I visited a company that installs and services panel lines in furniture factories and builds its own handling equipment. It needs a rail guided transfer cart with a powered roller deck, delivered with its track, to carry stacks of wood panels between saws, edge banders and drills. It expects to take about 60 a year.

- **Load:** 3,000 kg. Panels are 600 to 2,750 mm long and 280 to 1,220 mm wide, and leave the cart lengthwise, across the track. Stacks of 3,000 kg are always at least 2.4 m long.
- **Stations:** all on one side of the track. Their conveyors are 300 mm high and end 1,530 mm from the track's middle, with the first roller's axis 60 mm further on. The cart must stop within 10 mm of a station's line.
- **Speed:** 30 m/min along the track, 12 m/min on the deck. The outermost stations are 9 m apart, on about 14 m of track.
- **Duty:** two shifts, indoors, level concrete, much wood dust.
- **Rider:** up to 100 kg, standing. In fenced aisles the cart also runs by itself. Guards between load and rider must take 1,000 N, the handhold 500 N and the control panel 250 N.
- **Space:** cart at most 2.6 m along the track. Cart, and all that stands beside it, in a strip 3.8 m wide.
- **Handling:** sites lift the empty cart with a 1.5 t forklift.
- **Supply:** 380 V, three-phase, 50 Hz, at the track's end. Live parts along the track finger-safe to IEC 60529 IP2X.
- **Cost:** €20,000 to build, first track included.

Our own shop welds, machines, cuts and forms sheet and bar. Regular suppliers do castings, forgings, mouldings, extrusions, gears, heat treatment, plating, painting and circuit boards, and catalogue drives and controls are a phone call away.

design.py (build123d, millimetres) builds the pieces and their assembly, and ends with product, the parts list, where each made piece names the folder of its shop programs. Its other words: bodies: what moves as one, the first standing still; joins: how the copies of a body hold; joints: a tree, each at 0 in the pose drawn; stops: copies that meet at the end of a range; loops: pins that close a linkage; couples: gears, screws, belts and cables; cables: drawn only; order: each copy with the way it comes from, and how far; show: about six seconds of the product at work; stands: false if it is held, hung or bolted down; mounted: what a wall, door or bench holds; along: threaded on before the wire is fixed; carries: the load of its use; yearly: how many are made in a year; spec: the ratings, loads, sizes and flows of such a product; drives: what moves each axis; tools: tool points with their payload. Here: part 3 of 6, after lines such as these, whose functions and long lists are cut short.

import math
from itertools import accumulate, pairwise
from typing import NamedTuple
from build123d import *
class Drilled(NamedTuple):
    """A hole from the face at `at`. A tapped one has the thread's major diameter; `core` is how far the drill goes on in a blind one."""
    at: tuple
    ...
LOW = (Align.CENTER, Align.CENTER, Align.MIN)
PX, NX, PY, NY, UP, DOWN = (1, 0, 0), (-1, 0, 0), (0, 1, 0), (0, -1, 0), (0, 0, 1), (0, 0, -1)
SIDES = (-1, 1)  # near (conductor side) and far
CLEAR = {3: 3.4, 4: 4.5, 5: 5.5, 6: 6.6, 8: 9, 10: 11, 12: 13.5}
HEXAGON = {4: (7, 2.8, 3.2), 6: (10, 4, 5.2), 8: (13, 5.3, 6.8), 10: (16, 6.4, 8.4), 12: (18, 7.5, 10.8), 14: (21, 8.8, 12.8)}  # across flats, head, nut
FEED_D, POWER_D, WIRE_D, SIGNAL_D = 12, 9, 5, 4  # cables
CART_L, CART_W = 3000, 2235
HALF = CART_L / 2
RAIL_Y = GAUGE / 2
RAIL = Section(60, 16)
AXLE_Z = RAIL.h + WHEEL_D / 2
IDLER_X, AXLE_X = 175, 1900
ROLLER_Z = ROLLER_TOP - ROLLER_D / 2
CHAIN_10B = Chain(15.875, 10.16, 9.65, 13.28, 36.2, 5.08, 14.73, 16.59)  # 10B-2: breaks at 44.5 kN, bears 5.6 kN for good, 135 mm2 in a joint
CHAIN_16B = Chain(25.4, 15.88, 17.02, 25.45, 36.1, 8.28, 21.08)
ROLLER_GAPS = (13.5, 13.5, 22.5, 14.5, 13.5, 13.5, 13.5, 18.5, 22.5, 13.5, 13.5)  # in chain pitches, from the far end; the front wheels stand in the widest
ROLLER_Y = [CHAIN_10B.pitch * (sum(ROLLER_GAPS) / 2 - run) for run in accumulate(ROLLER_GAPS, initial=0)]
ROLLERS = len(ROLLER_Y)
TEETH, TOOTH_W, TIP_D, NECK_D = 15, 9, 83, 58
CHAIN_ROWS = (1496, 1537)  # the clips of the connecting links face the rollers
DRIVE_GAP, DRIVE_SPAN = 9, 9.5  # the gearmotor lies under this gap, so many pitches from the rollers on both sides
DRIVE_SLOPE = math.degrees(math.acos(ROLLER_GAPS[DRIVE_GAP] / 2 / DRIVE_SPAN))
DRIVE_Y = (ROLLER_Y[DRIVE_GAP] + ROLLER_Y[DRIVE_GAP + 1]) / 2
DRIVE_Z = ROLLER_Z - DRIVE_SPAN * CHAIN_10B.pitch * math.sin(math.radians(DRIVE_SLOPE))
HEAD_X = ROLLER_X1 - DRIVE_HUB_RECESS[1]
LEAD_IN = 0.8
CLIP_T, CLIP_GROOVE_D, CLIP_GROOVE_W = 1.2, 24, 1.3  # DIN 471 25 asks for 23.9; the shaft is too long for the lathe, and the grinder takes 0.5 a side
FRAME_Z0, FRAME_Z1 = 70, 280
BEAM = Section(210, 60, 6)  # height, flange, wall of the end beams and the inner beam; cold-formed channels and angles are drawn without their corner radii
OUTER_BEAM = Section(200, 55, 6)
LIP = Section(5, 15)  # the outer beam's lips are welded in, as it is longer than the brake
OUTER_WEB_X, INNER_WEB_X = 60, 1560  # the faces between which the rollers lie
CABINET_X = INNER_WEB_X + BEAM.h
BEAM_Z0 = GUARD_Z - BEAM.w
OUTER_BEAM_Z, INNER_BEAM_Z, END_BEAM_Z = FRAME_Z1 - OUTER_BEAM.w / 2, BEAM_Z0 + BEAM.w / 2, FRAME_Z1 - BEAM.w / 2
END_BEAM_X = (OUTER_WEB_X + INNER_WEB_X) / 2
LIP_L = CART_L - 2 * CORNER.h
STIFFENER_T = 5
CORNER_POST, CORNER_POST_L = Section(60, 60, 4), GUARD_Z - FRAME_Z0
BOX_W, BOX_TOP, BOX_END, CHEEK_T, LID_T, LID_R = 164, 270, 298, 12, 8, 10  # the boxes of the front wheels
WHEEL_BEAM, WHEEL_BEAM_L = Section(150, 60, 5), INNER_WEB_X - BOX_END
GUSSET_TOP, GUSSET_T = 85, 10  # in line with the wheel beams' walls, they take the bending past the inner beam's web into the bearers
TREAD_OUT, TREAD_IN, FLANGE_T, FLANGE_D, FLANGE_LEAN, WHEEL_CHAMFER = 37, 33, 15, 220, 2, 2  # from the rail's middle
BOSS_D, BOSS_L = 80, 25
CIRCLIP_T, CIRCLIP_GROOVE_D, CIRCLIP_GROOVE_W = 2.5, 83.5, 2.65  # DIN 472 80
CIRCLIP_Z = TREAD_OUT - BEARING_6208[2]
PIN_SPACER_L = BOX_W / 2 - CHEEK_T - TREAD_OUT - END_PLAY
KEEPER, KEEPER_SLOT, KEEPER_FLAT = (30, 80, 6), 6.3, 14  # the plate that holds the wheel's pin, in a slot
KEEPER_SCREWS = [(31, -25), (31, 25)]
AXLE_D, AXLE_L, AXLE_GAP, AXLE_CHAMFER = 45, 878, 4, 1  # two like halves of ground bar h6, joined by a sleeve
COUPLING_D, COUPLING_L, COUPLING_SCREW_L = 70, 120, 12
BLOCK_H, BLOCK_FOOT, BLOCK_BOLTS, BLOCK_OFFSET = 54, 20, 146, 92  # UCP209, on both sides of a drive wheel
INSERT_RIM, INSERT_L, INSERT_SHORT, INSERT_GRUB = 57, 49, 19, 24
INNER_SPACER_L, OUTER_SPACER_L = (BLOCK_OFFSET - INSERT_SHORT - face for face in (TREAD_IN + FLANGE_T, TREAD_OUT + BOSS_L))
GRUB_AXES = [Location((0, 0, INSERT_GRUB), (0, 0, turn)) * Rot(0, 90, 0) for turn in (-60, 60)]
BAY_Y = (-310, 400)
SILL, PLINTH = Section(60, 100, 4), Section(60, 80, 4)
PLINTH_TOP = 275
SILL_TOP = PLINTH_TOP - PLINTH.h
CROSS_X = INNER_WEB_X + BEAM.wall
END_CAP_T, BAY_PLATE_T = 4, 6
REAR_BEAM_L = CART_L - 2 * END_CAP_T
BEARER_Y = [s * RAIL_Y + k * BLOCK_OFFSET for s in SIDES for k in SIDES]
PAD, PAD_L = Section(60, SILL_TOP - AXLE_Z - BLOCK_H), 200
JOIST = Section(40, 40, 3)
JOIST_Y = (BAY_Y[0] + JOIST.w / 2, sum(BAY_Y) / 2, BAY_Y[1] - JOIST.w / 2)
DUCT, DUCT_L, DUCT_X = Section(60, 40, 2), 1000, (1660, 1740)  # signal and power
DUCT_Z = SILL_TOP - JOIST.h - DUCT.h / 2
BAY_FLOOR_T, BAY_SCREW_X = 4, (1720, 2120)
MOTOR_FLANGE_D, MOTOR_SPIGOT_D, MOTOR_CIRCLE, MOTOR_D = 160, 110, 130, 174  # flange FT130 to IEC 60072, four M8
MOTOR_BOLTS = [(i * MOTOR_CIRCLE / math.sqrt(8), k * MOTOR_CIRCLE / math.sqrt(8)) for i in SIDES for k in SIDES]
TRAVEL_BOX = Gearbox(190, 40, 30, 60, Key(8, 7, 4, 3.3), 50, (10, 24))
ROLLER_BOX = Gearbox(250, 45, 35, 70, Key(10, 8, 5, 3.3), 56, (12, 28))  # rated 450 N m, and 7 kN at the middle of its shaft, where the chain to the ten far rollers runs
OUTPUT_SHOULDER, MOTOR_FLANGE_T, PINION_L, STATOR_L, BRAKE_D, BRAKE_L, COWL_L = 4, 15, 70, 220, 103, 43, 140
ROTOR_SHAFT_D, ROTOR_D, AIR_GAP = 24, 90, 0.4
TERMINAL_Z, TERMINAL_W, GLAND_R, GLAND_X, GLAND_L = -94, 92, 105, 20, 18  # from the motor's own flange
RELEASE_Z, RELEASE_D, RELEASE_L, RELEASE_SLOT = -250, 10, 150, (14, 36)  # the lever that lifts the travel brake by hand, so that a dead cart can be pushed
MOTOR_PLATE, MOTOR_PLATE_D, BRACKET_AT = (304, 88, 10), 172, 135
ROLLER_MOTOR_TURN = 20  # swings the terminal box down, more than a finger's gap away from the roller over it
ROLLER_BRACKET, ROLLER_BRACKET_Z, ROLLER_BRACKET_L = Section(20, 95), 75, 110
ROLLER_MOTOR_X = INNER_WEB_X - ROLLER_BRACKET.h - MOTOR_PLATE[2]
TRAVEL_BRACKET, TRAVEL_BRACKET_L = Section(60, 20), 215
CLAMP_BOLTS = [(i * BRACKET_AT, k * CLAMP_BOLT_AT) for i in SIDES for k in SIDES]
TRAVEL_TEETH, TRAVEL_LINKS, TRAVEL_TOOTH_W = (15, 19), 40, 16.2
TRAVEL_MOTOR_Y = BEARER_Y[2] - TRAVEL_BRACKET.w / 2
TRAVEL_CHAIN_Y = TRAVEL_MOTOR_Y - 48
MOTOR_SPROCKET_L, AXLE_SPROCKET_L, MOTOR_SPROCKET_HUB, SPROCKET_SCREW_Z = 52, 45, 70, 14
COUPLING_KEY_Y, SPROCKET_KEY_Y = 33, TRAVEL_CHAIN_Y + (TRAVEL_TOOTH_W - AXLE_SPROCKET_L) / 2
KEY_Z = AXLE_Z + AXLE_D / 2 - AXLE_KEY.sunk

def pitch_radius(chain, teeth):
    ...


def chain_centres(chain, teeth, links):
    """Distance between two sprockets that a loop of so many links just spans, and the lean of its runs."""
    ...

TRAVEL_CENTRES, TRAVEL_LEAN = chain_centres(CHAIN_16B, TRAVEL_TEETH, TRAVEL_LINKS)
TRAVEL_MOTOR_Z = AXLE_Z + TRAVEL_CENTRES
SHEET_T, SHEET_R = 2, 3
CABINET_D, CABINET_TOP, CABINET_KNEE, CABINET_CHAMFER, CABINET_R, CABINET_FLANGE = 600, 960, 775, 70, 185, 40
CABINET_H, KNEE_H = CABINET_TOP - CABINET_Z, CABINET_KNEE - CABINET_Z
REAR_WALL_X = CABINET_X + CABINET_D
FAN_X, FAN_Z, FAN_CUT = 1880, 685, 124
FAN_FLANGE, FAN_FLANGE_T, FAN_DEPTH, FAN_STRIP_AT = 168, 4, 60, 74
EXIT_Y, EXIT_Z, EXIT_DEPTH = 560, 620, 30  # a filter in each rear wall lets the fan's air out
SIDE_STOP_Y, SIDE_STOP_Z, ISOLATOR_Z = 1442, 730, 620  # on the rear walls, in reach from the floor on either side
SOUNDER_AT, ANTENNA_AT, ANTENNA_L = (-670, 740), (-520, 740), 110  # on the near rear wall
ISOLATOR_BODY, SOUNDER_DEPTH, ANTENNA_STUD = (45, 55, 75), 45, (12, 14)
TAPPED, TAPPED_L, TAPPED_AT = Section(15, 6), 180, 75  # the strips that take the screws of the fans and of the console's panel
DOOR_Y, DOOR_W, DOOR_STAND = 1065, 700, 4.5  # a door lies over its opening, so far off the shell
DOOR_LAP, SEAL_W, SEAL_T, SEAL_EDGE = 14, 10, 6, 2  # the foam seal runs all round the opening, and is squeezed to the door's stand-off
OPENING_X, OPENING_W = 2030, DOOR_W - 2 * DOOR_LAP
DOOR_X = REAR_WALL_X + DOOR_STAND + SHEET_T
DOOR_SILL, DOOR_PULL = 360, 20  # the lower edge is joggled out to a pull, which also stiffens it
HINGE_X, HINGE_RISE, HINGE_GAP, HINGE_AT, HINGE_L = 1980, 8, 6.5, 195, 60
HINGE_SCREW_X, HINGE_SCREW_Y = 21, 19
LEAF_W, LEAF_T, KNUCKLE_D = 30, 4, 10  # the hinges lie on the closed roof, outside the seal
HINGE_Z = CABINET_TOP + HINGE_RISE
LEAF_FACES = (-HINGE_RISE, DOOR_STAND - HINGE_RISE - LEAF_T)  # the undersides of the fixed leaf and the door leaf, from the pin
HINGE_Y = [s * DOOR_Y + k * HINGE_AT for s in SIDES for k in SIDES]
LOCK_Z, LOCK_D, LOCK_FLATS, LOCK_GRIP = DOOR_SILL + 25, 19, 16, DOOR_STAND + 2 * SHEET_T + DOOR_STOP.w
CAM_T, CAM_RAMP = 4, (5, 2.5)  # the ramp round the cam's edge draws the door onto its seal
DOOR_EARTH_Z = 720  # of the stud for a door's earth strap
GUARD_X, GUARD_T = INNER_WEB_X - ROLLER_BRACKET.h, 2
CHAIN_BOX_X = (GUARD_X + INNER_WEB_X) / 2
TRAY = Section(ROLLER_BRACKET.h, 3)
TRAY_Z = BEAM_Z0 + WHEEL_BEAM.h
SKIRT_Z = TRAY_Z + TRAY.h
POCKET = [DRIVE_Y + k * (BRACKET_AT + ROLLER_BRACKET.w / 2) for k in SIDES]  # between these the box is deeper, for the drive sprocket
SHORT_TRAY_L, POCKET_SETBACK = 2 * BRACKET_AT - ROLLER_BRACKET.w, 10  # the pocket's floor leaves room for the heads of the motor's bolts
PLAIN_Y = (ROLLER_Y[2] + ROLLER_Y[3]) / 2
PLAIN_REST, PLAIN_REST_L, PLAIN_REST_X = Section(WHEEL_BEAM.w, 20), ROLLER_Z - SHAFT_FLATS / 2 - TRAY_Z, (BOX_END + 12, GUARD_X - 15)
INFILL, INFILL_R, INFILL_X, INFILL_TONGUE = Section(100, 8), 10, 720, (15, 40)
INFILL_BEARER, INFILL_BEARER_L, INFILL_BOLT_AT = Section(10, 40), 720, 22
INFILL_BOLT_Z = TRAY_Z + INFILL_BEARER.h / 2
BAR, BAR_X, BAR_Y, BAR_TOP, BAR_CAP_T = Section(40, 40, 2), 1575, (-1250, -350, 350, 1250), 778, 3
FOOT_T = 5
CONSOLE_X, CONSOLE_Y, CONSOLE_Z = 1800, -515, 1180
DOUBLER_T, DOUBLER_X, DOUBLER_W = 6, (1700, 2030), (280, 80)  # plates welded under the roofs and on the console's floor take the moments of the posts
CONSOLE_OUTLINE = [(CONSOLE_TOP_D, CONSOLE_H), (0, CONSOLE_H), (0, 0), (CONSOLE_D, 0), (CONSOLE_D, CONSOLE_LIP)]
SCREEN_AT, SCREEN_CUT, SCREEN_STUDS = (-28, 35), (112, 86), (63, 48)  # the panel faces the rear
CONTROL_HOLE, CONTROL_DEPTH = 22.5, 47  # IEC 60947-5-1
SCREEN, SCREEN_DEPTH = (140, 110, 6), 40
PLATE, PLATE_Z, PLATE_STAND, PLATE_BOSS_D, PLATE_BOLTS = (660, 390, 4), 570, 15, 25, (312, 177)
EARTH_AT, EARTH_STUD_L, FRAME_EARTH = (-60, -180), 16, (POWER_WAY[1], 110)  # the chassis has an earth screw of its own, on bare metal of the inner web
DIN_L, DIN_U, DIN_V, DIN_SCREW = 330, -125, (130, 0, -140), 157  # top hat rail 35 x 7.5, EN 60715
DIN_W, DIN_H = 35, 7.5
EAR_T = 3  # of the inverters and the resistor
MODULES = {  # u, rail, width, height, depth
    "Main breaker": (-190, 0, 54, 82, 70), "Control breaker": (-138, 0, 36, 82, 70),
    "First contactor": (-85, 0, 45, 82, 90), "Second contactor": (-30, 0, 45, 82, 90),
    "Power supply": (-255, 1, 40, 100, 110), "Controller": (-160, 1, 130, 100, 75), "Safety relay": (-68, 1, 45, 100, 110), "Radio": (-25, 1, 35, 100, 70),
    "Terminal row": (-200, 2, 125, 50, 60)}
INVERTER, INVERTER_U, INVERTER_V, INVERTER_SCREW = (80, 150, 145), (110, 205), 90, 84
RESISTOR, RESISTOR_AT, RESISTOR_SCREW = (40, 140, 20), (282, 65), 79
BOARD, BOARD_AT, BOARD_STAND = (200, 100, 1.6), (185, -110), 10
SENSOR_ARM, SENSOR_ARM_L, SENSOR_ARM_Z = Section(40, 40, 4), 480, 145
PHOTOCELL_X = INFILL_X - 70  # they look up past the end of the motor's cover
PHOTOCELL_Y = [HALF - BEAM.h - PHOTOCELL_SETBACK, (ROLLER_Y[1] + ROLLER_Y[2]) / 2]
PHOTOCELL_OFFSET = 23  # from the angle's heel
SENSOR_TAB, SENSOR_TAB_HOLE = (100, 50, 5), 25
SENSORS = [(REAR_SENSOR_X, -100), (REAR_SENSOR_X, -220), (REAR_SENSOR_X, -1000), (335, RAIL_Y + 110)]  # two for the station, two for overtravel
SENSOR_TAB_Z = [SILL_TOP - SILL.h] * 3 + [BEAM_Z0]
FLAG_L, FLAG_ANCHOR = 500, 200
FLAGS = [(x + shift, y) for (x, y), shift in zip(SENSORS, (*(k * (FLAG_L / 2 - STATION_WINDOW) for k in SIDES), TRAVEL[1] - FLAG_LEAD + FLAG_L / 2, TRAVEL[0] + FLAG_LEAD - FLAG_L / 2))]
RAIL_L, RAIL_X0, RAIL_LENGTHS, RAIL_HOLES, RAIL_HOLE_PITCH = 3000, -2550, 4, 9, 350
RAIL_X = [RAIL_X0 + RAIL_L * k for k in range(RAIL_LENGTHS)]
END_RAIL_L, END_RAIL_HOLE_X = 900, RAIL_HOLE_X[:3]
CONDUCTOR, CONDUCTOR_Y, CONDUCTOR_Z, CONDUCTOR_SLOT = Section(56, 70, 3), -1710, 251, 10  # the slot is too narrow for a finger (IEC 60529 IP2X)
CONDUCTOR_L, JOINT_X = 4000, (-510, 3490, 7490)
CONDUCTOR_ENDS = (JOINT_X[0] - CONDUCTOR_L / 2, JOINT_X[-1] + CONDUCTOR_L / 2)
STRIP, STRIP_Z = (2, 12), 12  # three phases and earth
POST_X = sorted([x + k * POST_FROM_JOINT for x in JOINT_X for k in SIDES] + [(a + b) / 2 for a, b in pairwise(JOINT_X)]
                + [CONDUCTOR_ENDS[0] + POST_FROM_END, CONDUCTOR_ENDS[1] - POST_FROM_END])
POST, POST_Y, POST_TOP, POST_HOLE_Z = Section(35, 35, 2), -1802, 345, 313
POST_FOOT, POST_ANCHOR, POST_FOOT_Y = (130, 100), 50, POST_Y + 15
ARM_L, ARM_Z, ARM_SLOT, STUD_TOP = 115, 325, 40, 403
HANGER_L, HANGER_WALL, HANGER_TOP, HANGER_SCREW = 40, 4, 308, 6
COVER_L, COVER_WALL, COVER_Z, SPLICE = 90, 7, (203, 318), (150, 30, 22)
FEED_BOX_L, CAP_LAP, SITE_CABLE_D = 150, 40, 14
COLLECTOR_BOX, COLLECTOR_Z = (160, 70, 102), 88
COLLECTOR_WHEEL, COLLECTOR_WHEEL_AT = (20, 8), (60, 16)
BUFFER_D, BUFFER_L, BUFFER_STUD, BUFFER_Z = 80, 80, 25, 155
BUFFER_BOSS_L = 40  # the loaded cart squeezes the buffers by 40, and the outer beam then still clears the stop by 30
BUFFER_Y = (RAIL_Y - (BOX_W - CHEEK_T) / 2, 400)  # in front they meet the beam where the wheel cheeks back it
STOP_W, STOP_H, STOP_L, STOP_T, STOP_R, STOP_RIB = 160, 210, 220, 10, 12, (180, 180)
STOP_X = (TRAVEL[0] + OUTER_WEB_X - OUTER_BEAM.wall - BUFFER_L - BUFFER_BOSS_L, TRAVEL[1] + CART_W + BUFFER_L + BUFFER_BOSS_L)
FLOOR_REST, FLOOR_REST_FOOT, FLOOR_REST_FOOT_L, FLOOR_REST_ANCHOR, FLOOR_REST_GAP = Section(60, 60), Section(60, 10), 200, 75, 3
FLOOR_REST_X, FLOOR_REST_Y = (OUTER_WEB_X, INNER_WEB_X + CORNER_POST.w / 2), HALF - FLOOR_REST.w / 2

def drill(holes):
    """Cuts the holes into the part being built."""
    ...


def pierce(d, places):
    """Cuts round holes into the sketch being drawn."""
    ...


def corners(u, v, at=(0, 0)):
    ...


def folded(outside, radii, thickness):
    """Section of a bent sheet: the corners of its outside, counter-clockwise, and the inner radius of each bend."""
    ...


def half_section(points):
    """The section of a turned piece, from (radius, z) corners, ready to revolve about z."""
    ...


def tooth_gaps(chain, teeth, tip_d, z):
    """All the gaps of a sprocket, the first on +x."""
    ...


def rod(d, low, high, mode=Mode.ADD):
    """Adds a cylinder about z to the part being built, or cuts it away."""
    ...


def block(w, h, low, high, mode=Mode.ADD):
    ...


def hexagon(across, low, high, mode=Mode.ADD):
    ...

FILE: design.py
def make_shaft_circlip():
    inner, back, lug, gap = CLIP_GROOVE_D / 2, 3, 4.4, 4.2
    with BuildPart() as clip:
        with BuildSketch():
            with Locations((0, 0.2 * back)):
                Circle(inner + 0.8 * back)
            Rectangle(gap + 8, 2 * inner, align=(Align.CENTER, Align.MAX))
            Circle(inner + lug, mode=Mode.INTERSECT)
            Circle(inner, mode=Mode.SUBTRACT)
            Rectangle(gap, 2 * inner, align=(Align.CENTER, Align.MAX), mode=Mode.SUBTRACT)
            pierce(2, [(k * (gap / 2 + 2), -inner - 1.8) for k in SIDES])
        extrude(amount=CLIP_T)
    return clip.part


def make_grommet(hole, panel):
    with BuildPart() as grommet:
        bore, seat = 0.4 * hole, hole / 2
        revolve(half_section([(bore, -3), (seat - 1, -3), (seat + 1.5, 0), (seat, 0), (seat, panel), (seat + 4, panel), (seat + 4, panel + 2), (bore, panel + 2)]))
    return grommet.part


def make_gland():
    """M20 x 1.5, with its dome nut tightened."""
    with BuildPart() as gland:
        hexagon(25, 0, 17)
        rod(24, 17, 27)
        fillet(gland.edges().sort_by(Axis.Z)[-1], 4)
        rod(20, -9, 0)
        rod(FEED_D + 0.4, -9, 27, Mode.SUBTRACT)
    return gland.part


# ======== Bought: bearings and drives

def raceway(bearing, play):
    """The outside of a bearing's inner ring with its groove, from face to face."""
    bore, outside, width = bearing
    land, groove = bore / 2 + 0.16 * (outside - bore) + play, 0.06 * (outside - bore)
    return [(land, 0), (land, 0.3 * width + play), (land - groove, 0.4 * width + play), (land - groove, 0.6 * width - play), (land, 0.7 * width - play), (land, width)]


def make_inner_ring(bearing):
    bore, _, width = bearing
    with BuildPart() as ring:
        revolve(half_section([(bore / 2, 0), *raceway(bearing, 0), (bore / 2, width)]))
    return ring.part


def make_outer_ring(bearing):
    """With its row of balls and its seals."""
    _, outside, width = bearing
    with BuildPart() as ring:
        revolve(half_section([(outside / 2, LEAD_IN), (outside / 2 - LEAD_IN, 0), *raceway(bearing, 0.05), (outside / 2 - LEAD_IN, width), (outside / 2, width - LEAD_IN)]))
    return ring.part


def make_pillow_block():
    """UCP209 with its outer ring: the foot on z = 0, the shaft along y."""
    hub, body, foot = 52, 36, (190, 54)
    with BuildPart() as housing:
        with BuildSketch():
            RectangleRounded(*foot, 16)
            with Locations(*[(k * BLOCK_BOLTS / 2, 0) for k in SIDES]):
                SlotOverall(21, 17, mode=Mode.SUBTRACT)
        extrude(amount=BLOCK_FOOT)
        with BuildSketch(Plane.XZ):
            with Locations((0, BLOCK_H)):
                Circle(hub)
            Polygon((-hub - 4, BLOCK_FOOT), (hub + 4, BLOCK_FOOT), (hub, BLOCK_H), (-hub, BLOCK_H), align=None)
        extrude(amount=body / 2, both=True)
        with Locations(Location((0, 0, BLOCK_H), (90, 0, 0))):
            rod(INSERT_RIM + 0.1, -body, body, Mode.SUBTRACT)
            rod(85, 11, body, Mode.SUBTRACT)
            rod(85, -body, -11, Mode.SUBTRACT)
        with Locations(Location((0, 0, BLOCK_H), (0, 40, 0))):
            rod(6, hub - 1, hub + 7)  # grease nipple
    return housing.part


def make_insert_ring():
    """Its long end, with the two grub screws, points along z."""
    with BuildPart() as ring:
        rod(INSERT_RIM, -INSERT_SHORT, INSERT_L - INSERT_SHORT)
        rod(AXLE_D, -INSERT_SHORT, INSERT_L - INSERT_SHORT, Mode.SUBTRACT)
        with Locations(*GRUB_AXES):
            rod(8, 0, INSERT_RIM, Mode.SUBTRACT)
    return ring.part


def make_travel_sprocket(teeth, shaft, key, hub, length):
    """16B, finished bored; z = 0 is the end of its hub, the keyway and a tooth gap lie on +x."""
    tip = 2 * pitch_radius(CHAIN_16B, teeth) + 0.7 * CHAIN_16B.roller
    with BuildPart() as sprocket:
        rod(tip, length - TRAVEL_TOOTH_W, length)
        extrude(tooth_gaps(CHAIN_16B, teeth, tip, 0), amount=length, dir=UP, mode=Mode.SUBTRACT)
        rod(hub, 0, length)
        rod(shaft + 0.02, 0, length, Mode.SUBTRACT)
        Box(shaft / 2 + key.hub, key.w, length, align=(Align.MIN, Align.CENTER, Align.MIN), mode=Mode.SUBTRACT)
        drill([Drilled((0, 0, SPROCKET_SCREW_Z), PY, 10, hub)])
    return sprocket.part


def chain_link(chain, outer):
    """An outer link spans all strands; an inner one lies in one of them."""
    with BuildPart() as link:
        inside, over = (chain.over_inner + 0.3, chain.over_outer - 3) if outer else (chain.inside, chain.over_inner)
        with BuildSketch():
            SlotCenterToCenter(chain.pitch, chain.plate)
        extrude(amount=over / 2, both=True)
        with Locations(*[(0, 0, z) for z in (chain.strands() if outer else [0])]):
            Box(3 * chain.pitch, chain.plate, inside, mode=Mode.SUBTRACT)
        with GridLocations(chain.pitch, 0, 2, 1):
            if outer:
                Cylinder(chain.pin / 2, chain.over_outer)
            else:
                Cylinder(chain.roller / 2, inside)
                Cylinder(chain.pin / 2 + 0.15, over, mode=Mode.SUBTRACT)
    return link.part.solid()


def make_chain(chain, teeth, links, phase=0):
    """A closed loop round a sprocket at the origin and one on +x; its pins step clockwise from `phase` pitches past the top of the first."""
    (first, second), (centres, lean) = (pitch_radius(chain, n) for n in teeth), chain_centres(chain, teeth, links)
    run, wrap, tilt = centres * math.cos(lean) / chain.pitch, teeth[1] * (0.5 - lean / math.pi), math.degrees(lean)
    pins = []
    for s in (k + phase for k in range(links)):
        if s < run:
            pins.append(Vector(s * chain.pitch, first).rotate(Axis.Z, -tilt))
        elif s < run + wrap:
            pins.append(Vector(centres, 0) + Vector(0, second).rotate(Axis.Z, -tilt - (s - run) * 360 / teeth[1]))
        elif s < 2 * run + wrap:
            pins.append(Vector((2 * run + wrap - s) * chain.pitch, -first).rotate(Axis.Z, tilt))
        else:
            pins.append(Vector(0, -first).rotate(Axis.Z, tilt - (s - 2 * run - wrap) * 360 / teeth[0]))
    inner, outer = chain_link(chain, False), chain_link(chain, True)
    kinds = [inner.moved(Pos(0, 0, z)) for z in chain.strands()], [outer]
    places = [Plane((p + q) / 2, x_dir=q - p, z_dir=UP).location for p, q in pairwise(pins + pins[:1])]
    return Part(Compound([link.moved(place) for k, place in enumerate(places) for link in kinds[k % 2]]).wrapped)


def make_roller_chain(span, phase=0):
    return make_chain(CHAIN_10B, (TEETH, TEETH), round(2 * span) + TEETH, phase)


def make_gearbox(box):
    """z = 0 is the flange's face; the output shaft points along z."""
    back = -box.length
    with BuildPart() as gearbox:
        rod(MOTOR_FLANGE_D, -MOTOR_FLANGE_T, 0)
        rod(MOTOR_SPIGOT_D, 0, OUTPUT_SHOULDER - 0.5)
        rod(110, back, 0)
        rod(MOTOR_FLANGE_D, back, back + MOTOR_FLANGE_T)
        with BuildSketch(Plane.XY.offset(-40)):
            RectangleRounded(150, 150, 40)
        extrude(amount=back + 65)
        rod(130, back + 40, -55, Mode.SUBTRACT)  # room of the gears
        rod(box.journal + 0.1, -55, OUTPUT_SHOULDER, Mode.SUBTRACT)
        rod(ROTOR_SHAFT_D + 0.1, back, back + 40, Mode.SUBTRACT)
        with Locations(*MOTOR_BOLTS):
            rod(8, -MOTOR_FLANGE_T, 0, Mode.SUBTRACT)
    return gearbox.part


def output_key(box):
    """Where the key lies on a gearbox's output shaft."""
    return Plane((box.shaft / 2 - box.key.sunk, 0, OUTPUT_SHOULDER + box.shaft_l / 2), x_dir=UP, z_dir=PX)


def make_output_shaft(box):
    """With its last gear wheel, and its keyway on +x."""
    mesh, end, (tap, deep) = PINION_L - box.length, OUTPUT_SHOULDER + box.shaft_l, box.tap
    with BuildPart() as shaft:
        rod(box.journal, mesh - 20, OUTPUT_SHOULDER)
        rod(ROTOR_SHAFT_D + 0.4, mesh - 20, mesh + 0.5, Mode.SUBTRACT)
        rod(120, -95, -55.2)
        rod(box.shaft, OUTPUT_SHOULDER, end)
        with BuildSketch(output_key(box)):
            SlotOverall(box.key_l, box.key.w)
        extrude(amount=box.key.sunk, mode=Mode.SUBTRACT)
        rod(tap, end - deep, end, Mode.SUBTRACT)
    return shaft.part


def make_motor_stator():
    """Finned frame with its windings and end shields; z = 0 lies on the gearbox, and the terminal box toward -y."""
    frame = MOTOR_D - 26
    with BuildPart() as stator:
        with BuildSketch(Plane.XY.offset(15 - STATOR_L)):
            with PolarLocations(0, 12):
                Rectangle(MOTOR_D, 4)
        extrude(amount=STATOR_L - 40)
        rod(frame, -STATOR_L, 0)
        rod(MOTOR_FLANGE_D, -12, 0)
        with Locations((0, -GLAND_R + 10, TERMINAL_Z)):
            Box(TERMINAL_W, 60, TERMINAL_W)
        with Locations(*[(k * GLAND_X, -GLAND_R, TERMINAL_Z + TERMINAL_W / 2) for k in SIDES]):
            rod(22, 0, GLAND_L)
        rod(ROTOR_D + 2 * AIR_GAP, 25 - STATOR_L, -25, Mode.SUBTRACT)
        rod(ROTOR_SHAFT_D + 0.1, -STATOR_L, 0, Mode.SUBTRACT)
    return stator.part


def make_motor_rotor():
    """With its pinion and its fan."""
    fan = -STATOR_L - BRAKE_L - 30
    with BuildPart() as rotor:
        rod(ROTOR_SHAFT_D, fan - 30, PINION_L)
        rod(ROTOR_D, 50 - STATOR_L, -50)
        with BuildSketch(Plane.XY.offset(fan)):
            with PolarLocations(0, 4, angular_range=180):
                Rectangle(MOTOR_D - 24, 3)
        extrude(amount=25)
    return rotor.part


def make_motor_brake(release=False):
    """A release lever points toward -y, and springs back when it is let go; it is drawn as one with the brake"""
    with BuildPart() as brake:
        rod(BRAKE_D, -STATOR_L - BRAKE_L, -STATOR_L)
        if release:
            with Locations(Plane((0, 0, RELEASE_Z), z_dir=NY)):
                rod(RELEASE_D, 0, RELEASE_L)
                rod(2 * RELEASE_D, RELEASE_L - 40, RELEASE_L)
        rod(ROTOR_SHAFT_D + 0.1, -STATOR_L - BRAKE_L, -STATOR_L, Mode.SUBTRACT)
    return brake.part


def make_fan_cowl(release=False):
    end = -STATOR_L - COWL_L
    with BuildPart() as cowl:
        rod(MOTOR_D, end, -STATOR_L)
        rod(MOTOR_D - 4, end + 2, -STATOR_L - 2, Mode.SUBTRACT)
        rod(MOTOR_D - 36, -STATOR_L - 2, -STATOR_L, Mode.SUBTRACT)
        with PolarLocations(58, 10):
            rod(26, end, end + 2, Mode.SUBTRACT)
        rod(12, end, end + 2, Mode.SUBTRACT)
        if release:
            with Locations((0, -MOTOR_D / 2, RELEASE_Z)):
                Box(RELEASE_SLOT[0], RELEASE_D, RELEASE_SLOT[1], mode=Mode.SUBTRACT)
    return cowl.part


def make_encoder():
    end = 2 - STATOR_L - COWL_L
    with BuildPart() as encoder:
        rod(58, end, end + 45)
        rod(ROTOR_SHAFT_D + 0.1, end + 25, end + 45, Mode.SUBTRACT)
    return encoder.part


def make_buffer():
    with BuildPart() as buffer:
        rod(BUFFER_D, 0, BUFFER_L)
        fillet(buffer.edges().sort_by(Axis.Z)[-1], 10)
        rod(12, -BUFFER_STUD, 0)
    return buffer.part

# ======== Bought: door fittings

def hinge_leaf(side, low, knuckles):
    """About the pin, which is y; `low` is the leaf's underside."""
    with Locations((side * HINGE_SCREW_X, 0, 0)):
        block(LEAF_W, HINGE_L, low, low + LEAF_T)
    for y, length in knuckles:
        with Locations((side * HINGE_GAP / 2, y, 0)):
            block(HINGE_GAP, length, low, low + LEAF_T)
        with Locations((0, y, 0)):
            Cylinder(KNUCKLE_D / 2, length, rotation=(90, 0, 0))
    with Locations(*[(side * HINGE_SCREW_X, k * HINGE_SCREW_Y) for k in SIDES]):
        rod(5, low, low + LEAF_T, Mode.SUBTRACT)


def make_fixed_leaf():
    with BuildPart() as leaf:
        hinge_leaf(-1, LEAF_FACES[0], [(k * 3 * HINGE_L / 8, HINGE_L / 4) for k in SIDES])
        Cylinder(2, HINGE_L, rotation=(90, 0, 0))
    return leaf.part


def make_door_leaf():
    with BuildPart() as leaf:
        hinge_leaf(1, LEAF_FACES[1], [(0, HINGE_L / 2 - 0.4)])
        Cylinder(2.05, HINGE_L, rotation=(90, 0, 0), mode=Mode.SUBTRACT)
    return leaf.part


def make_door_seal():
    """About the hinge line; drawn at its free thickness."""
    rear, top, out = REAR_WALL_X + SEAL_T - HINGE_X, SEAL_T - HINGE_RISE, SEAL_EDGE + SEAL_W
    with BuildPart() as seal:
        section = folded([(rear, DOOR_SILL - out - HINGE_Z), (rear, top), (OPENING_X - out - HINGE_X, top)], [CABINET_R], SEAL_T)
        extrude(Plane.XZ * section, amount=OPENING_W / 2 + out, both=True)
        with Locations((OPENING_X - SEAL_EDGE - HINGE_X, 0, DOOR_SILL - SEAL_EDGE - HINGE_Z)):
            Box(CABINET_D, OPENING_W + 2 * SEAL_EDGE, CABINET_H, align=(Align.MIN, Align.CENTER, Align.MIN), mode=Mode.SUBTRACT)
    return seal.part


def make_lock_barrel():
    """z = 0 is the door's outer face."""
    with BuildPart() as barrel:
        rod(LOCK_D, 0.2 - LOCK_GRIP, 0)
        Box(LOCK_D, LOCK_FLATS, 2 * LOCK_GRIP, mode=Mode.INTERSECT)
        rod(23, 0, 2.5)
        rod(13.1, -LOCK_GRIP, 2.5, Mode.SUBTRACT)
        rod(15.1, 0.5, 2.5, Mode.SUBTRACT)
    return barrel.part


def make_lock_plug():
    with BuildPart() as plug:
        rod(13, -LOCK_GRIP, 2.5)
        rod(15, 0.6, 2.5)
        block(2.3, 7.8, -13, 2.5, Mode.SUBTRACT)  # keyway
        rod(4, -LOCK_GRIP, 3.5 - LOCK_GRIP, Mode.SUBTRACT)
    return plug.part


def make_lock_cam():
    """With the screw that holds it on the plug."""
    back = -LOCK_GRIP - CAM_T
    with BuildPart() as cam:
        with BuildSketch(Plane.XY.offset(back)):
            with Locations((13.5, 0)):
                SlotOverall(43, 16)
        extrude(amount=CAM_T)
        face = cam.faces().sort_by(Axis.Z)[-1]
        chamfer(face.edges(), *CAM_RAMP, reference=face)
        rod(13, back, -LOCK_GRIP)
        hexagon(8, back - 3.5, back)
        rod(4, -LOCK_GRIP, 3 - LOCK_GRIP)
    return cam.part


# ======== Bought: electrics

def filter_housing(depth):
    """Adds a filter whose mat lies flush outside; z = 0 is the inner face of the wall."""
    block(FAN_CUT - 1, FAN_CUT - 1, -depth, SHEET_T)
    block(FAN_FLANGE, FAN_FLANGE, -TAPPED.h - FAN_FLANGE_T, -TAPPED.h)
    rod(114, -depth, -12, Mode.SUBTRACT)
    with Locations(*corners(FAN_STRIP_AT, TAPPED_AT)):
        rod(CLEAR[4] + 0.5, -depth, 0, Mode.SUBTRACT)


def make_filter_fan():
    with BuildPart() as fan:
        filter_housing(FAN_DEPTH)
        rod(44, -FAN_DEPTH, -12)
        with PolarLocations(38, 7):
            with Locations(Location((0, 0, -38), (35, 0, 0))):
                Box(36, 30, 1.5)
    return fan.part


def make_exit_filter():
    with BuildPart() as outlet:
        filter_housing(EXIT_DEPTH)
    return outlet.part


def make_din_rail():
    with BuildPart() as rail:
        block(DIN_L, DIN_W, DIN_H - 1, DIN_H)
        block(DIN_L, DIN_W - 8, 0, DIN_H)
        block(DIN_L, DIN_W - 10, 1, DIN_H, Mode.SUBTRACT)
        with Locations(*[(k * DIN_SCREW, 0) for k in SIDES]):
            rod(CLEAR[4], 0, 1, Mode.SUBTRACT)
    return rail.part


def make_module(name):
    """z = 0 is the face of the top hat rail, whose edges its sprung foot grips; its terminals are sunk in its upper and lower steps."""
    width, height, depth = MODULES[name][2:]
    with BuildPart() as module:
        block(width, height, -4, 0.7 * depth)
        block(width, min(45, height - 20), 0, depth)
        block(width, DIN_W, -1, 0, Mode.SUBTRACT)
        block(width, DIN_W - 1.2, -4, -1, Mode.SUBTRACT)
        with GridLocations(18, height - 12, max(1, width // 18), 2):
            rod(6, 0.7 * depth - 6, 0.7 * depth, Mode.SUBTRACT)
    return module.part


def eared_box(size, screw):
    """Adds a case with a screw ear at each end."""
    block(size[0], size[1], 0, size[2])
    block(size[0], 2 * screw + 14, 0, EAR_T)
    with Locations(*[(0, k * screw) for k in SIDES]):
        rod(CLEAR[4], 0, EAR_T, Mode.SUBTRACT)


def make_inverter():
    width, height, depth = INVERTER
    with BuildPart() as inverter:
        eared_box(INVERTER, INVERTER_SCREW)
        with GridLocations(10, 0, 7, 1):
            block(6, height, EAR_T + 3, 30, Mode.SUBTRACT)  # between the fins of its heat sink
        with Locations((0, height / 4)):
            block(width - 20, 50, depth, depth + 4)  # keypad
    return inverter.part


def make_resistor():
    with BuildPart() as resistor:
        eared_box(RESISTOR, RESISTOR_SCREW)
    return resistor.part


def make_touch_screen():
    """z = 0 is the panel's face."""
    with BuildPart() as screen:
        with BuildSketch():
            RectangleRounded(*SCREEN[:2], 5)
        extrude(amount=SCREEN[2])
        block(96, 72, SCREEN[2] - 1, SCREEN[2], Mode.SUBTRACT)
        block(SCREEN_CUT[0] - 2, SCREEN_CUT[1] - 2, -SCREEN_DEPTH, 0)
        with Locations(*corners(*SCREEN_STUDS)):
            rod(4, -10, 0)
    return screen.part


def operator_collar():
    """Adds the collar and the threaded neck of a 22 mm control."""
    rod(29.5, 0, 11)
    rod(22, -13, 0)


def make_stop_button():
    with BuildPart() as button:
        operator_collar()
        rod(18, 11, 20)
        rod(40, 20, 39)
        fillet(button.edges().sort_by(Axis.Z)[-1], 9)
    return button.part


def make_key_switch():
    with BuildPart() as switch:
        operator_collar()
        rod(19, 11, 20)
        block(2.3, 8, 6, 20, Mode.SUBTRACT)
    return switch.part


def make_jog_lever():
    with BuildPart() as lever:
        operator_collar()
        rod(8, 11, 30)
        with Locations((0, 0, 31)):
            Sphere(9)
    return lever.part


def make_push_button():
    with BuildPart() as button:
        operator_collar()
        rod(23, 11, 13)
    return button.part


def switch_body(width, height, depth):
    """What lies behind a 22 mm control, with the ring that clamps the panel."""
    with BuildPart() as body:
        rod(29, -14, -SHEET_T)
        rod(22, -14, -SHEET_T, Mode.SUBTRACT)
        block(width, height, -depth, -14)
    return body.part


def make_contact_block():
    return switch_body(20, 30, CONTROL_DEPTH)


def make_isolator():
    return switch_body(*ISOLATOR_BODY)


def make_isolator_handle():
    """Its grip has a hole for a padlock."""
    with BuildPart() as handle:
        rod(22, -13, 0)
        block(48, 48, 0, 8)
        rod(42, 8, 16)
        block(10, 40, 16, 32)
        with Locations((0, 10, 24)):
            Cylinder(4, 10, rotation=(0, 90, 0), mode=Mode.SUBTRACT)
    return handle.part


def make_sounder():
    with BuildPart() as sounder:
        operator_collar()
        rod(27, 11, 18)
        rod(20, -SOUNDER_DEPTH, -13)
    return sounder.part


def make_antenna():
    """z = 0 lies on the wall; the rod rises along y."""
    with BuildPart() as antenna:
        rod(ANTENNA_STUD[0], -ANTENNA_STUD[1], 0)
        rod(22, 0, 8)
        rod(14, 8, 38)
        with Locations((0, 0, 30)):
            Cylinder(5, ANTENNA_L, rotation=(-90, 0, 0), align=LOW)
    return antenna.part


def make_barrel_sensor(d, length):
    """z = 0 is the sensing face."""
    with BuildPart() as sensor:
        rod(d, -length, 0)
        rod(d - 4, -0.5, 0, Mode.SUBTRACT)
    return sensor.part


# ======== Bought: conductor line, along x about its middle

def housing_section(wall, low, high):
    """A sleeve round the conductor, open below for the collector."""
    with BuildSketch(Plane.YZ) as section:
        with Locations((0, low - CONDUCTOR_Z)):
            RectangleRounded(CONDUCTOR.w + 2 * wall, high - low, 3, align=(Align.CENTER, Align.MIN))
        Rectangle(CONDUCTOR.w, CONDUCTOR.h, mode=Mode.SUBTRACT)
        Rectangle(CONDUCTOR.w - 16, CONDUCTOR.h, align=(Align.CENTER, Align.MAX), mode=Mode.SUBTRACT)
    return section.sketch


def make_conductor(length):
    with BuildPart() as housing:
        with BuildSketch(Plane.YZ) as section:
            Rectangle(CONDUCTOR.w, CONDUCTOR.h)
            chamfer(section.vertices().group_by(Axis.Y)[-1], 4)
            Rectangle(CONDUCTOR.w - 2 * CONDUCTOR.wall, CONDUCTOR.h - 2 * CONDUCTOR.wall, mode=Mode.SUBTRACT)
            Rectangle(CONDUCTOR_SLOT, CONDUCTOR.h, align=(Align.CENTER, Align.MAX), mode=Mode.SUBTRACT)
        extrude(amount=length / 2, both=True)
    return housing.part


def make_copper_strips(length):
    with BuildPart() as strips:
        with Locations(*[(0, y, z) for y, z in corners(CONDUCTOR.w / 2 - CONDUCTOR.wall - STRIP[0] / 2, STRIP_Z)]):
            Box(length, *STRIP)
    return strips.part


def make_hanger():
    """A cross screw over the conductor draws its cheeks together; screw and nut are drawn as one with it"""
    middle, cheek, (flats, head, nut) = (CONDUCTOR.h / 2 + HANGER_TOP - CONDUCTOR_Z) / 2, CONDUCTOR.w / 2 + HANGER_WALL, HEXAGON[HANGER_SCREW]
    with BuildPart() as hanger:
        extrude(housing_section(HANGER_WALL, CONDUCTOR_Z - CONDUCTOR.h / 2 - HANGER_WALL, HANGER_TOP), amount=HANGER_L / 2, both=True)
        with Locations((0, 0, middle)):
            Box(HANGER_L, CONDUCTOR.w - 8, HANGER_TOP - CONDUCTOR_Z - CONDUCTOR.h / 2 - 2 * HANGER_WALL, mode=Mode.SUBTRACT)
        with Locations((0, 0, middle)):
            Cylinder(HANGER_SCREW / 2, 2 * cheek, rotation=(90, 0, 0))
        for side, high in zip(SIDES, (head, nut)):
            with BuildSketch(Plane((0, side * cheek, middle), x_dir=PX, z_dir=(0, side, 0))):
                RegularPolygon(flats / 2, 6, major_radius=False)
            extrude(amount=high)
        rod(8, HANGER_TOP - CONDUCTOR_Z, STUD_TOP - CONDUCTOR_Z)
    return hanger.part


def make_joint_cover():
    """The splices that join the strips inside it are left off"""
    with BuildPart() as cover:
        extrude(housing_section(COVER_WALL, *COVER_Z), amount=COVER_L / 2, both=True)
        block(*SPLICE[:2], CONDUCTOR.h / 2, CONDUCTOR.h / 2 + SPLICE[2])
    return cover.part


def make_conductor_end(length):
    """x = 0 is the end of the conductor, over which it is pushed."""
    with BuildPart() as end:
        extrude(housing_section(COVER_WALL, *COVER_Z), amount=CAP_LAP, dir=NX)
        with Locations((length / 2, 0)):
            block(length, CONDUCTOR.w + 2 * COVER_WALL, *(z - CONDUCTOR_Z for z in COVER_Z))
    return end.part


def make_feed_box():
    """The site's cable comes in at its end, and is bolted to the strips."""
    with BuildPart() as box:
        add(make_conductor_end(FEED_BOX_L))
        Box(FEED_BOX_L - COVER_WALL, CONDUCTOR.w, CONDUCTOR.h, align=(Align.MIN, Align.CENTER, Align.CENTER), mode=Mode.SUBTRACT)
        drill([Drilled((FEED_BOX_L, 0, STRIP_Z), NX, SITE_CABLE_D, COVER_WALL)])
    return box.part


def make_collector():
    """Terminal box, neck and trolley with four sprung carbon brushes; z = 0 is the underside of the box."""
    middle, brush, (wheel_d, wheel_w) = CONDUCTOR_Z - COLLECTOR_Z, CONDUCTOR.w - 2 * CONDUCTOR.wall - 2 * STRIP[0], COLLECTOR_WHEEL
    lips = middle - CONDUCTOR.h / 2 + CONDUCTOR.wall
    with BuildPart() as collector:
        block(*COLLECTOR_BOX[:2], 0, COLLECTOR_BOX[2])
        block(70, CONDUCTOR_SLOT - 4, 0, middle)
        block(COLLECTOR_BOX[0], brush - 10, middle - 26, middle + CONDUCTOR.h / 2 - CONDUCTOR.wall - 1)
        with Locations((0, 0, middle - STRIP_Z), (0, 0, middle + STRIP_Z)):
            Box(50, brush, STRIP[1] - 4)
        with Locations(*[(x, y, lips + wheel_d / 2) for x, y in corners(*COLLECTOR_WHEEL_AT)]):
            Cylinder(wheel_d / 2, wheel_w, rotation=(90, 0, 0))  # the wheels run on the housing's lips; they are drawn as one with the trolley
    return collector.part


# ======== Where the copies stand. Pairs run from the near side to the far one, rollers from the far end to the near one

def on(at, up=UP, x=None):
    """The place at `at` whose z points along `up`."""
    return Plane(at, x_dir=x, z_dir=up).location


def across(side):
    return (0, side, 0)


def upright(x, y, z):
    """For flat pieces that stand along the track: their thickness runs from y toward -y."""
    return on((x, y, z), NY, PX)


def standing(x, y, z):
    """For tubes that stand on their end."""
    return on((x, y, z), NX, UP)


def lying_across(x, y, z, side=1):
    return on((x, y, z), UP, across(side))


def on_rear_wall(y, z, x=REAR_WALL_X):
    return on((x, y, z), PX, PY)


def spread(place, points, z=0, flip=False):
    """Places at points of a face, turned over if they lie behind it."""
    return [place * Location((*point, z), (180 * flip, 0, 0)) for point in points]


def raised(places, z):
    return [place * Pos(0, 0, z) for place in places]


FLOOR = Location()
OVER = Rot(180, 0, 0)
IDLERS = [on((IDLER_X, s * RAIL_Y, AXLE_Z), across(-s), PX) for s in SIDES]
DRIVE_WHEELS = [on((AXLE_X, s * RAIL_Y, AXLE_Z), across(-s), UP) for s in SIDES]
INSERTS = [on((AXLE_X, y, AXLE_Z), across(k), UP) for y, k in zip(BEARER_Y, 2 * SIDES)]
ROLLER_AXES = [on((0, y, ROLLER_Z), PX, DOWN) for y in ROLLER_Y]
PLAIN_AXES = [on((0, s * PLAIN_Y, ROLLER_Z), PX, DOWN) for s in SIDES]
GAP_UP = [(k + (k > DRIVE_GAP)) % 2 for k in range(ROLLERS)]  # each loop sets the next sprocket off by half a tooth
HEADS = [axis * Location((0, 0, HEAD_X), (0, 0, 180 * up)) for axis, up in zip(ROLLER_AXES, GAP_UP)]
IDLER_BEARINGS = [idler * Pos(0, 0, z) for idler in IDLERS for z in (-TREAD_OUT, CIRCLIP_Z)]
ROLLER_MOTOR = on((ROLLER_MOTOR_X, DRIVE_Y, DRIVE_Z), PX, DOWN)
TRAVEL_MOTOR = on((AXLE_X, TRAVEL_MOTOR_Y, TRAVEL_MOTOR_Z), NY, NX)
ROLLER_HOUSING = ROLLER_MOTOR * Rot(0, 0, ROLLER_MOTOR_TURN)
ROLLER_STATOR, TRAVEL_STATOR = ROLLER_HOUSING * Pos(0, 0, -ROLLER_BOX.length), TRAVEL_MOTOR * Pos(0, 0, -TRAVEL_BOX.length)
ROLLER_PLATE, TRAVEL_PLATE = ROLLER_MOTOR * Rot(0, 0, 90), TRAVEL_MOTOR * Rot(0, 0, 180)
TRAVEL_BRACKETS = [(AXLE_X + k * BRACKET_AT, BEARER_Y[2]) for k in SIDES]
CLAMP_WASHERS = spread(TRAVEL_PLATE, CLAMP_BOLTS, -TRAVEL_BRACKET.w, True)
LOOPS = {span: [k for k, gap in enumerate(ROLLER_GAPS) if gap == span and k != DRIVE_GAP] for span in set(ROLLER_GAPS)}  # the gaps that each length of chain spans
LOOP_NAMES = {13.5: "Roller chain", 14.5: "Roller chain 44", 18.5: "Roller chain 52", 22.5: "Roller chain 60"}
DRIVE_PHASE = (DRIVE_SLOPE * TEETH / 360 + 0.5) % 1
DRIVE_RUN = Vector(0, 1, 0).rotate(Axis.X, DRIVE_SLOPE)
TRAVEL_PHASE = (TRAVEL_CENTRES * math.cos(TRAVEL_LEAN) / CHAIN_16B.pitch - TRAVEL_TEETH[1] * (0.25 + TRAVEL_LEAN / math.tau)) % 1
TRAVEL_OUTPUT = TRAVEL_MOTOR * Rot(0, 0, 180 - math.degrees(TRAVEL_LEAN) - TRAVEL_PHASE * 360 / TRAVEL_TEETH[0])
MOTOR_SPROCKET = TRAVEL_OUTPUT * Pos(0, 0, OUTPUT_SHOULDER)
AXLE_SPROCKET = on((AXLE_X, TRAVEL_CHAIN_Y + TRAVEL_TOOTH_W / 2 - AXLE_SPROCKET_L, AXLE_Z), PY, UP)
COUPLING = on((AXLE_X, 0, AXLE_Z), PY, UP)
SET_SCREW_L, GRUB_L = 16, 8
BLOCK_WASHERS = [on((AXLE_X + k * BLOCK_BOLTS / 2, y, AXLE_Z + BLOCK_H - BLOCK_FOOT), DOWN) for y in BEARER_Y for k in SIDES]
FANS = [on((FAN_X, s * (HALF - SHEET_T), FAN_Z), across(s), PX) for s in SIDES]
EXITS = [on_rear_wall(s * EXIT_Y, EXIT_Z, REAR_WALL_X - SHEET_T) for s in SIDES]
FILTERS = [FANS[0], EXITS[0], FANS[1], EXITS[1]]
SIDE_STOPS = [on_rear_wall(s * SIDE_STOP_Y, SIDE_STOP_Z) for s in SIDES]
ISOLATOR, SOUNDER, ANTENNA = on_rear_wall(-SIDE_STOP_Y, ISOLATOR_Z), on_rear_wall(*SOUNDER_AT), on_rear_wall(*ANTENNA_AT)
HINGES = [Pos(HINGE_X, y, HINGE_Z) for y in HINGE_Y]
LOCKS = [on((DOOR_X, s * DOOR_Y, LOCK_Z), PX, DOWN) for s in SIDES]
FLOOR_SCREWS = [(x, y) for x in BAY_SCREW_X for y in JOIST_Y]
DOUBLER_Z = CABINET_TOP - SHEET_T - DOUBLER_T
EARTH_WASHER = on((CROSS_X, *FRAME_EARTH), PX)
PANEL_FOOT, PANEL_HEAD = (Vector(CONSOLE_X + x, CONSOLE_Y, CONSOLE_Z + z) for x, z in (CONSOLE_OUTLINE[-1], CONSOLE_OUTLINE[0]))
PANEL = on((PANEL_FOOT + PANEL_HEAD) / 2, Vector(PY).cross(PANEL_HEAD - PANEL_FOOT), PY)
PANEL_FACE = PANEL * Pos(0, 0, SHEET_T)
PLATE_PLACE = on((CABINET_X + SHEET_T + PLATE_STAND, -DOOR_Y, PLATE_Z), PX, PY)
EARTH = spread(PLATE_PLACE, [EARTH_AT])
DOOR_EARTHS = [on((DOOR_X, s * DOOR_Y, DOOR_EARTH_Z), NX) for s in SIDES]
EARTH_SEATS = raised(DOOR_EARTHS, SHEET_T) + raised(EARTH, PLATE[2])
BOARD_Z = PLATE[2] + BOARD_STAND
PHOTOCELLS = [(PHOTOCELL_X, s * y) for s in SIDES for y in PHOTOCELL_Y]
CONDUCTOR_LINE = Pos(0, CONDUCTOR_Y, CONDUCTOR_Z)
STOPS = [on((x, k * y, 0), UP, (s, 0, 0)) for s, x, y in zip(SIDES, STOP_X, BUFFER_Y) for k in SIDES]


def loop_place(k):
    return on((CHAIN_ROWS[(k - DRIVE_GAP + (k > DRIVE_GAP)) % 2], ROLLER_Y[k], ROLLER_Z), NX if GAP_UP[k] else PX, NY)


PLACES = {
    # track
    "Rail": [Pos(x, s * RAIL_Y, RAIL.h / 2) for x in RAIL_X for s in SIDES],
    "End rail": [Pos(x, s * RAIL_Y, RAIL.h / 2) for x in (RAIL_X0 - END_RAIL_L, RAIL_X[-1] + RAIL_L) for s in SIDES],
    "Flag": [Pos(x - FLAG_L / 2, y, RAIL.h / 2) for x, y in FLAGS],
    "End stop": STOPS,
    "Stop rib": [stop * upright(STOP_T, STOP_T / 2, STOP_T) for stop in STOPS],
    "Buffer boss": [stop * on((0, 0, BUFFER_Z), NX) for stop in STOPS],
    "Buffer": [stop * on((-BUFFER_BOSS_L, 0, BUFFER_Z), NX) for stop in STOPS],
    "Post foot": [Pos(x, POST_FOOT_Y, 0) for x in POST_X],
    "Post": [standing(x, POST_Y, FOOT_T) for x in POST_X],
    "Post cap": [Pos(x, POST_Y, POST_TOP - SHEET_T) for x in POST_X],
    "Post arm": [Pos(x, POST_Y + POST.h / 2, ARM_Z) for x in POST_X],
    "Hanger": [Pos(x, 0, 0) * CONDUCTOR_LINE for x in POST_X],
    "Lower hanger nut": [on((x, CONDUCTOR_Y, ARM_Z), DOWN) for x in POST_X],
    "Upper hanger nut": [Pos(x, CONDUCTOR_Y, ARM_Z + FOOT_T) for x in POST_X],
    **dict.fromkeys(("Conductor", "Copper strips"), [Pos((a + b) / 2, 0, 0) * CONDUCTOR_LINE for a, b in pairwise(JOINT_X)]),
    **dict.fromkeys(("Short conductor", "Short copper strips"), [Pos((a + b) / 2, 0, 0) * CONDUCTOR_LINE for a, b in zip(CONDUCTOR_ENDS, (JOINT_X[0], JOINT_X[-1]))]),
    "Joint cover": [Pos(x, 0, 0) * CONDUCTOR_LINE for x in JOINT_X],
    "Conductor cap": [Pos(CONDUCTOR_ENDS[0], 0, 0) * CONDUCTOR_LINE * Rot(0, 0, 180)],
    "Feed box": [Pos(CONDUCTOR_ENDS[1], 0, 0) * CONDUCTOR_LINE],
    "Floor rest foot": [Pos(x - FLOOR_REST_FOOT_L / 2, FLOOR_REST_Y, FLOOR_REST_FOOT.h / 2) for x in FLOOR_REST_X],
    "Floor rest": [standing(x, FLOOR_REST_Y, FLOOR_REST_FOOT.h) for x in FLOOR_REST_X],
    # deck frame
    "Outer beam": [on((OUTER_WEB_X, 0, OUTER_BEAM_Z), UP, NX)],
    "Beam lip": [lying_across(OUTER_WEB_X - OUTER_BEAM.h + LIP.w / 2, -LIP_L / 2, OUTER_BEAM_Z + k * (OUTER_BEAM.w / 2 - OUTER_BEAM.wall - LIP.h / 2)) for k in SIDES],
    "Corner stiffener": [upright(OUTER_WEB_X - OUTER_BEAM.h, y, OUTER_BEAM_Z) for y in (-LIP_L / 2, LIP_L / 2 + STIFFENER_T)],
    "Shaft rest": [on((OUTER_WEB_X, y, ROLLER_Z), PX, PY) for y in ROLLER_Y],
    "Corner angle": [on((0, -HALF, FRAME_Z0), PY, UP), on((0, HALF, FRAME_Z1), NY, DOWN)],
    "Near end beam": [lying_across(END_BEAM_X, -HALF, END_BEAM_Z)],
    "Far end beam": [lying_across(END_BEAM_X, HALF, END_BEAM_Z, -1)],
    "Inner beam": [Pos(INNER_WEB_X, 0, INNER_BEAM_Z)],
    "Bar rib": [upright(CROSS_X, y - BAR.w / 2, INNER_BEAM_Z) for y in BAR_Y],
    "Corner post": [standing(INNER_WEB_X + CORNER_POST.w / 2, s * (HALF - CORNER_POST.w / 2), FRAME_Z0) for s in SIDES],
    "Wheel cheek": [upright(IDLER_X, s * RAIL_Y + y, AXLE_Z) for s in SIDES for y in (CHEEK_T - BOX_W / 2, BOX_W / 2)],
    "Wheel lid": [Pos(IDLER_X, s * RAIL_Y, AXLE_Z) for s in SIDES],
    "Box tab": [Pos(OUTER_WEB_X, s * RAIL_Y, BOX_TOP) for s in SIDES],
    "Wheel beam": [Pos(BOX_END, s * RAIL_Y, BEAM_Z0 + WHEEL_BEAM.h / 2) for s in SIDES],
    "Roller motor bracket": [standing(CHAIN_BOX_X, DRIVE_Y + k * BRACKET_AT, ROLLER_BRACKET_Z) for k in SIDES],
    "Long guard tray": [lying_across(CHAIN_BOX_X, POCKET[1], TRAY_Z + TRAY.h / 2)],
    "Short guard tray": [lying_across(CHAIN_BOX_X + x, y, z + TRAY.h / 2, -1) for x, y, z in ((0, POCKET[0], TRAY_Z), (POCKET_SETBACK, DRIVE_Y + SHORT_TRAY_L / 2, ROLLER_BRACKET_Z))],
    "Guard skirt": [Pos(GUARD_X, 0, SKIRT_Z)],
    "Cover bearer": [lying_across(INFILL_X + INFILL.h + INFILL_BEARER.w / 2, BEAM.wall - HALF, INFILL_BOLT_Z)],
    "Plain roller rest": [on((x, s * RAIL_Y, TRAY_Z), (-s, 0, 0), UP) for s in SIDES for x in PLAIN_REST_X],
    "Sensor arm": [on((PHOTOCELL_X + s * PHOTOCELL_OFFSET, s * (HALF - BEAM.wall), SENSOR_ARM_Z), (-s, 0, 0), across(-s)) for s in SIDES],
    "Sensor tab": [on((x, y, z - SENSOR_TAB[2]), UP, way) for (x, y), z, way in zip(SENSORS, SENSOR_TAB_Z, (PX, PX, PX, NY))],
    # rear frame
    "Side sill": [Pos(CABINET_X, s * (HALF - SILL.w / 2), SILL_TOP - SILL.h / 2) for s in SIDES],
    "Side plinth": [Pos(CABINET_X, s * (HALF - PLINTH.w / 2), PLINTH_TOP - PLINTH.h / 2) for s in SIDES],
    "Rear beam": [lying_across(CART_W - SILL.w / 2, -REAR_BEAM_L / 2, SILL_TOP - SILL.h / 2)],
    "Near plinth": [lying_across(CART_W - PLINTH.w / 2, BAY_Y[0] - BAY_PLATE_T, PLINTH_TOP - PLINTH.h / 2, -1)],
    "Far plinth": [lying_across(CART_W - PLINTH.w / 2, BAY_Y[1] + BAY_PLATE_T, PLINTH_TOP - PLINTH.h / 2)],
    "End cap": [upright(CART_W - SILL.w / 2, y, PLINTH_TOP - (SILL.h + PLINTH.h) / 2) for y in (END_CAP_T - HALF, HALF)],
    "Bearer": [Pos(CROSS_X, y, PLINTH_TOP - PLINTH.h / 2) for y in BEARER_Y],
    "Gusset": [upright(CROSS_X, s * RAIL_Y + k * WHEEL_BEAM.w / 2 + GUSSET_T / 2, BEAM_Z0 + BEAM.wall) for s in SIDES for k in SIDES],
    "Bearing pad": [Pos(AXLE_X - PAD_L / 2, y, SILL_TOP - PAD.h / 2) for y in BEARER_Y],
    "Bay plate": [upright(CROSS_X, y, SILL_TOP) for y in (BAY_Y[0], BAY_Y[1] + BAY_PLATE_T)],
    "Joist": [Pos(CROSS_X, y, SILL_TOP - JOIST.h / 2) for y in JOIST_Y],
    "Cable duct": [lying_across(x, -DUCT_L / 2, DUCT_Z) for x in DUCT_X],
    "Travel motor bracket": [standing(x, y, PLINTH_TOP) for x, y in TRAVEL_BRACKETS],
    # front wheels
    **dict.fromkeys(("Idler wheel", "Wheel pin"), IDLERS),
    **dict.fromkeys(("Wheel bearing outer ring", "Wheel bearing inner ring"), IDLER_BEARINGS),
    "Circlip": [idler * Pos(0, 0, z) for idler in IDLERS for z in (-CIRCLIP_Z, CIRCLIP_Z - CIRCLIP_T)],
    "Pin spacer": [idler * Pos(0, 0, z) for idler in IDLERS for z in (-TREAD_OUT - PIN_SPACER_L, TREAD_OUT)],
    "Keeper": raised(IDLERS, -BOX_W / 2 - KEEPER[2]),
    "Keeper screw, thread lock": [place for idler in IDLERS for place in spread(idler, KEEPER_SCREWS, -BOX_W / 2 - KEEPER[2], True)],
    # travel drive
    "Drive axle": [lying_across(AXLE_X, s * AXLE_GAP / 2, AXLE_Z, s) for s in SIDES],
    "Axle coupling": [COUPLING],
    "Coupling key": [lying_across(AXLE_X, s * COUPLING_KEY_Y, KEY_Z) for s in SIDES],
    "Coupling screw, thread lock": [COUPLING * on((0, AXLE_D / 2 + COUPLING_SCREW_L, s * COUPLING_KEY_Y), PY) for s in SIDES],
    "Drive wheel": DRIVE_WHEELS,
    "Inner wheel spacer": raised(DRIVE_WHEELS, TREAD_IN + FLANGE_T),

    "Outer wheel spacer": raised(DRIVE_WHEELS, -TREAD_OUT - BOSS_L - OUTER_SPACER_L),
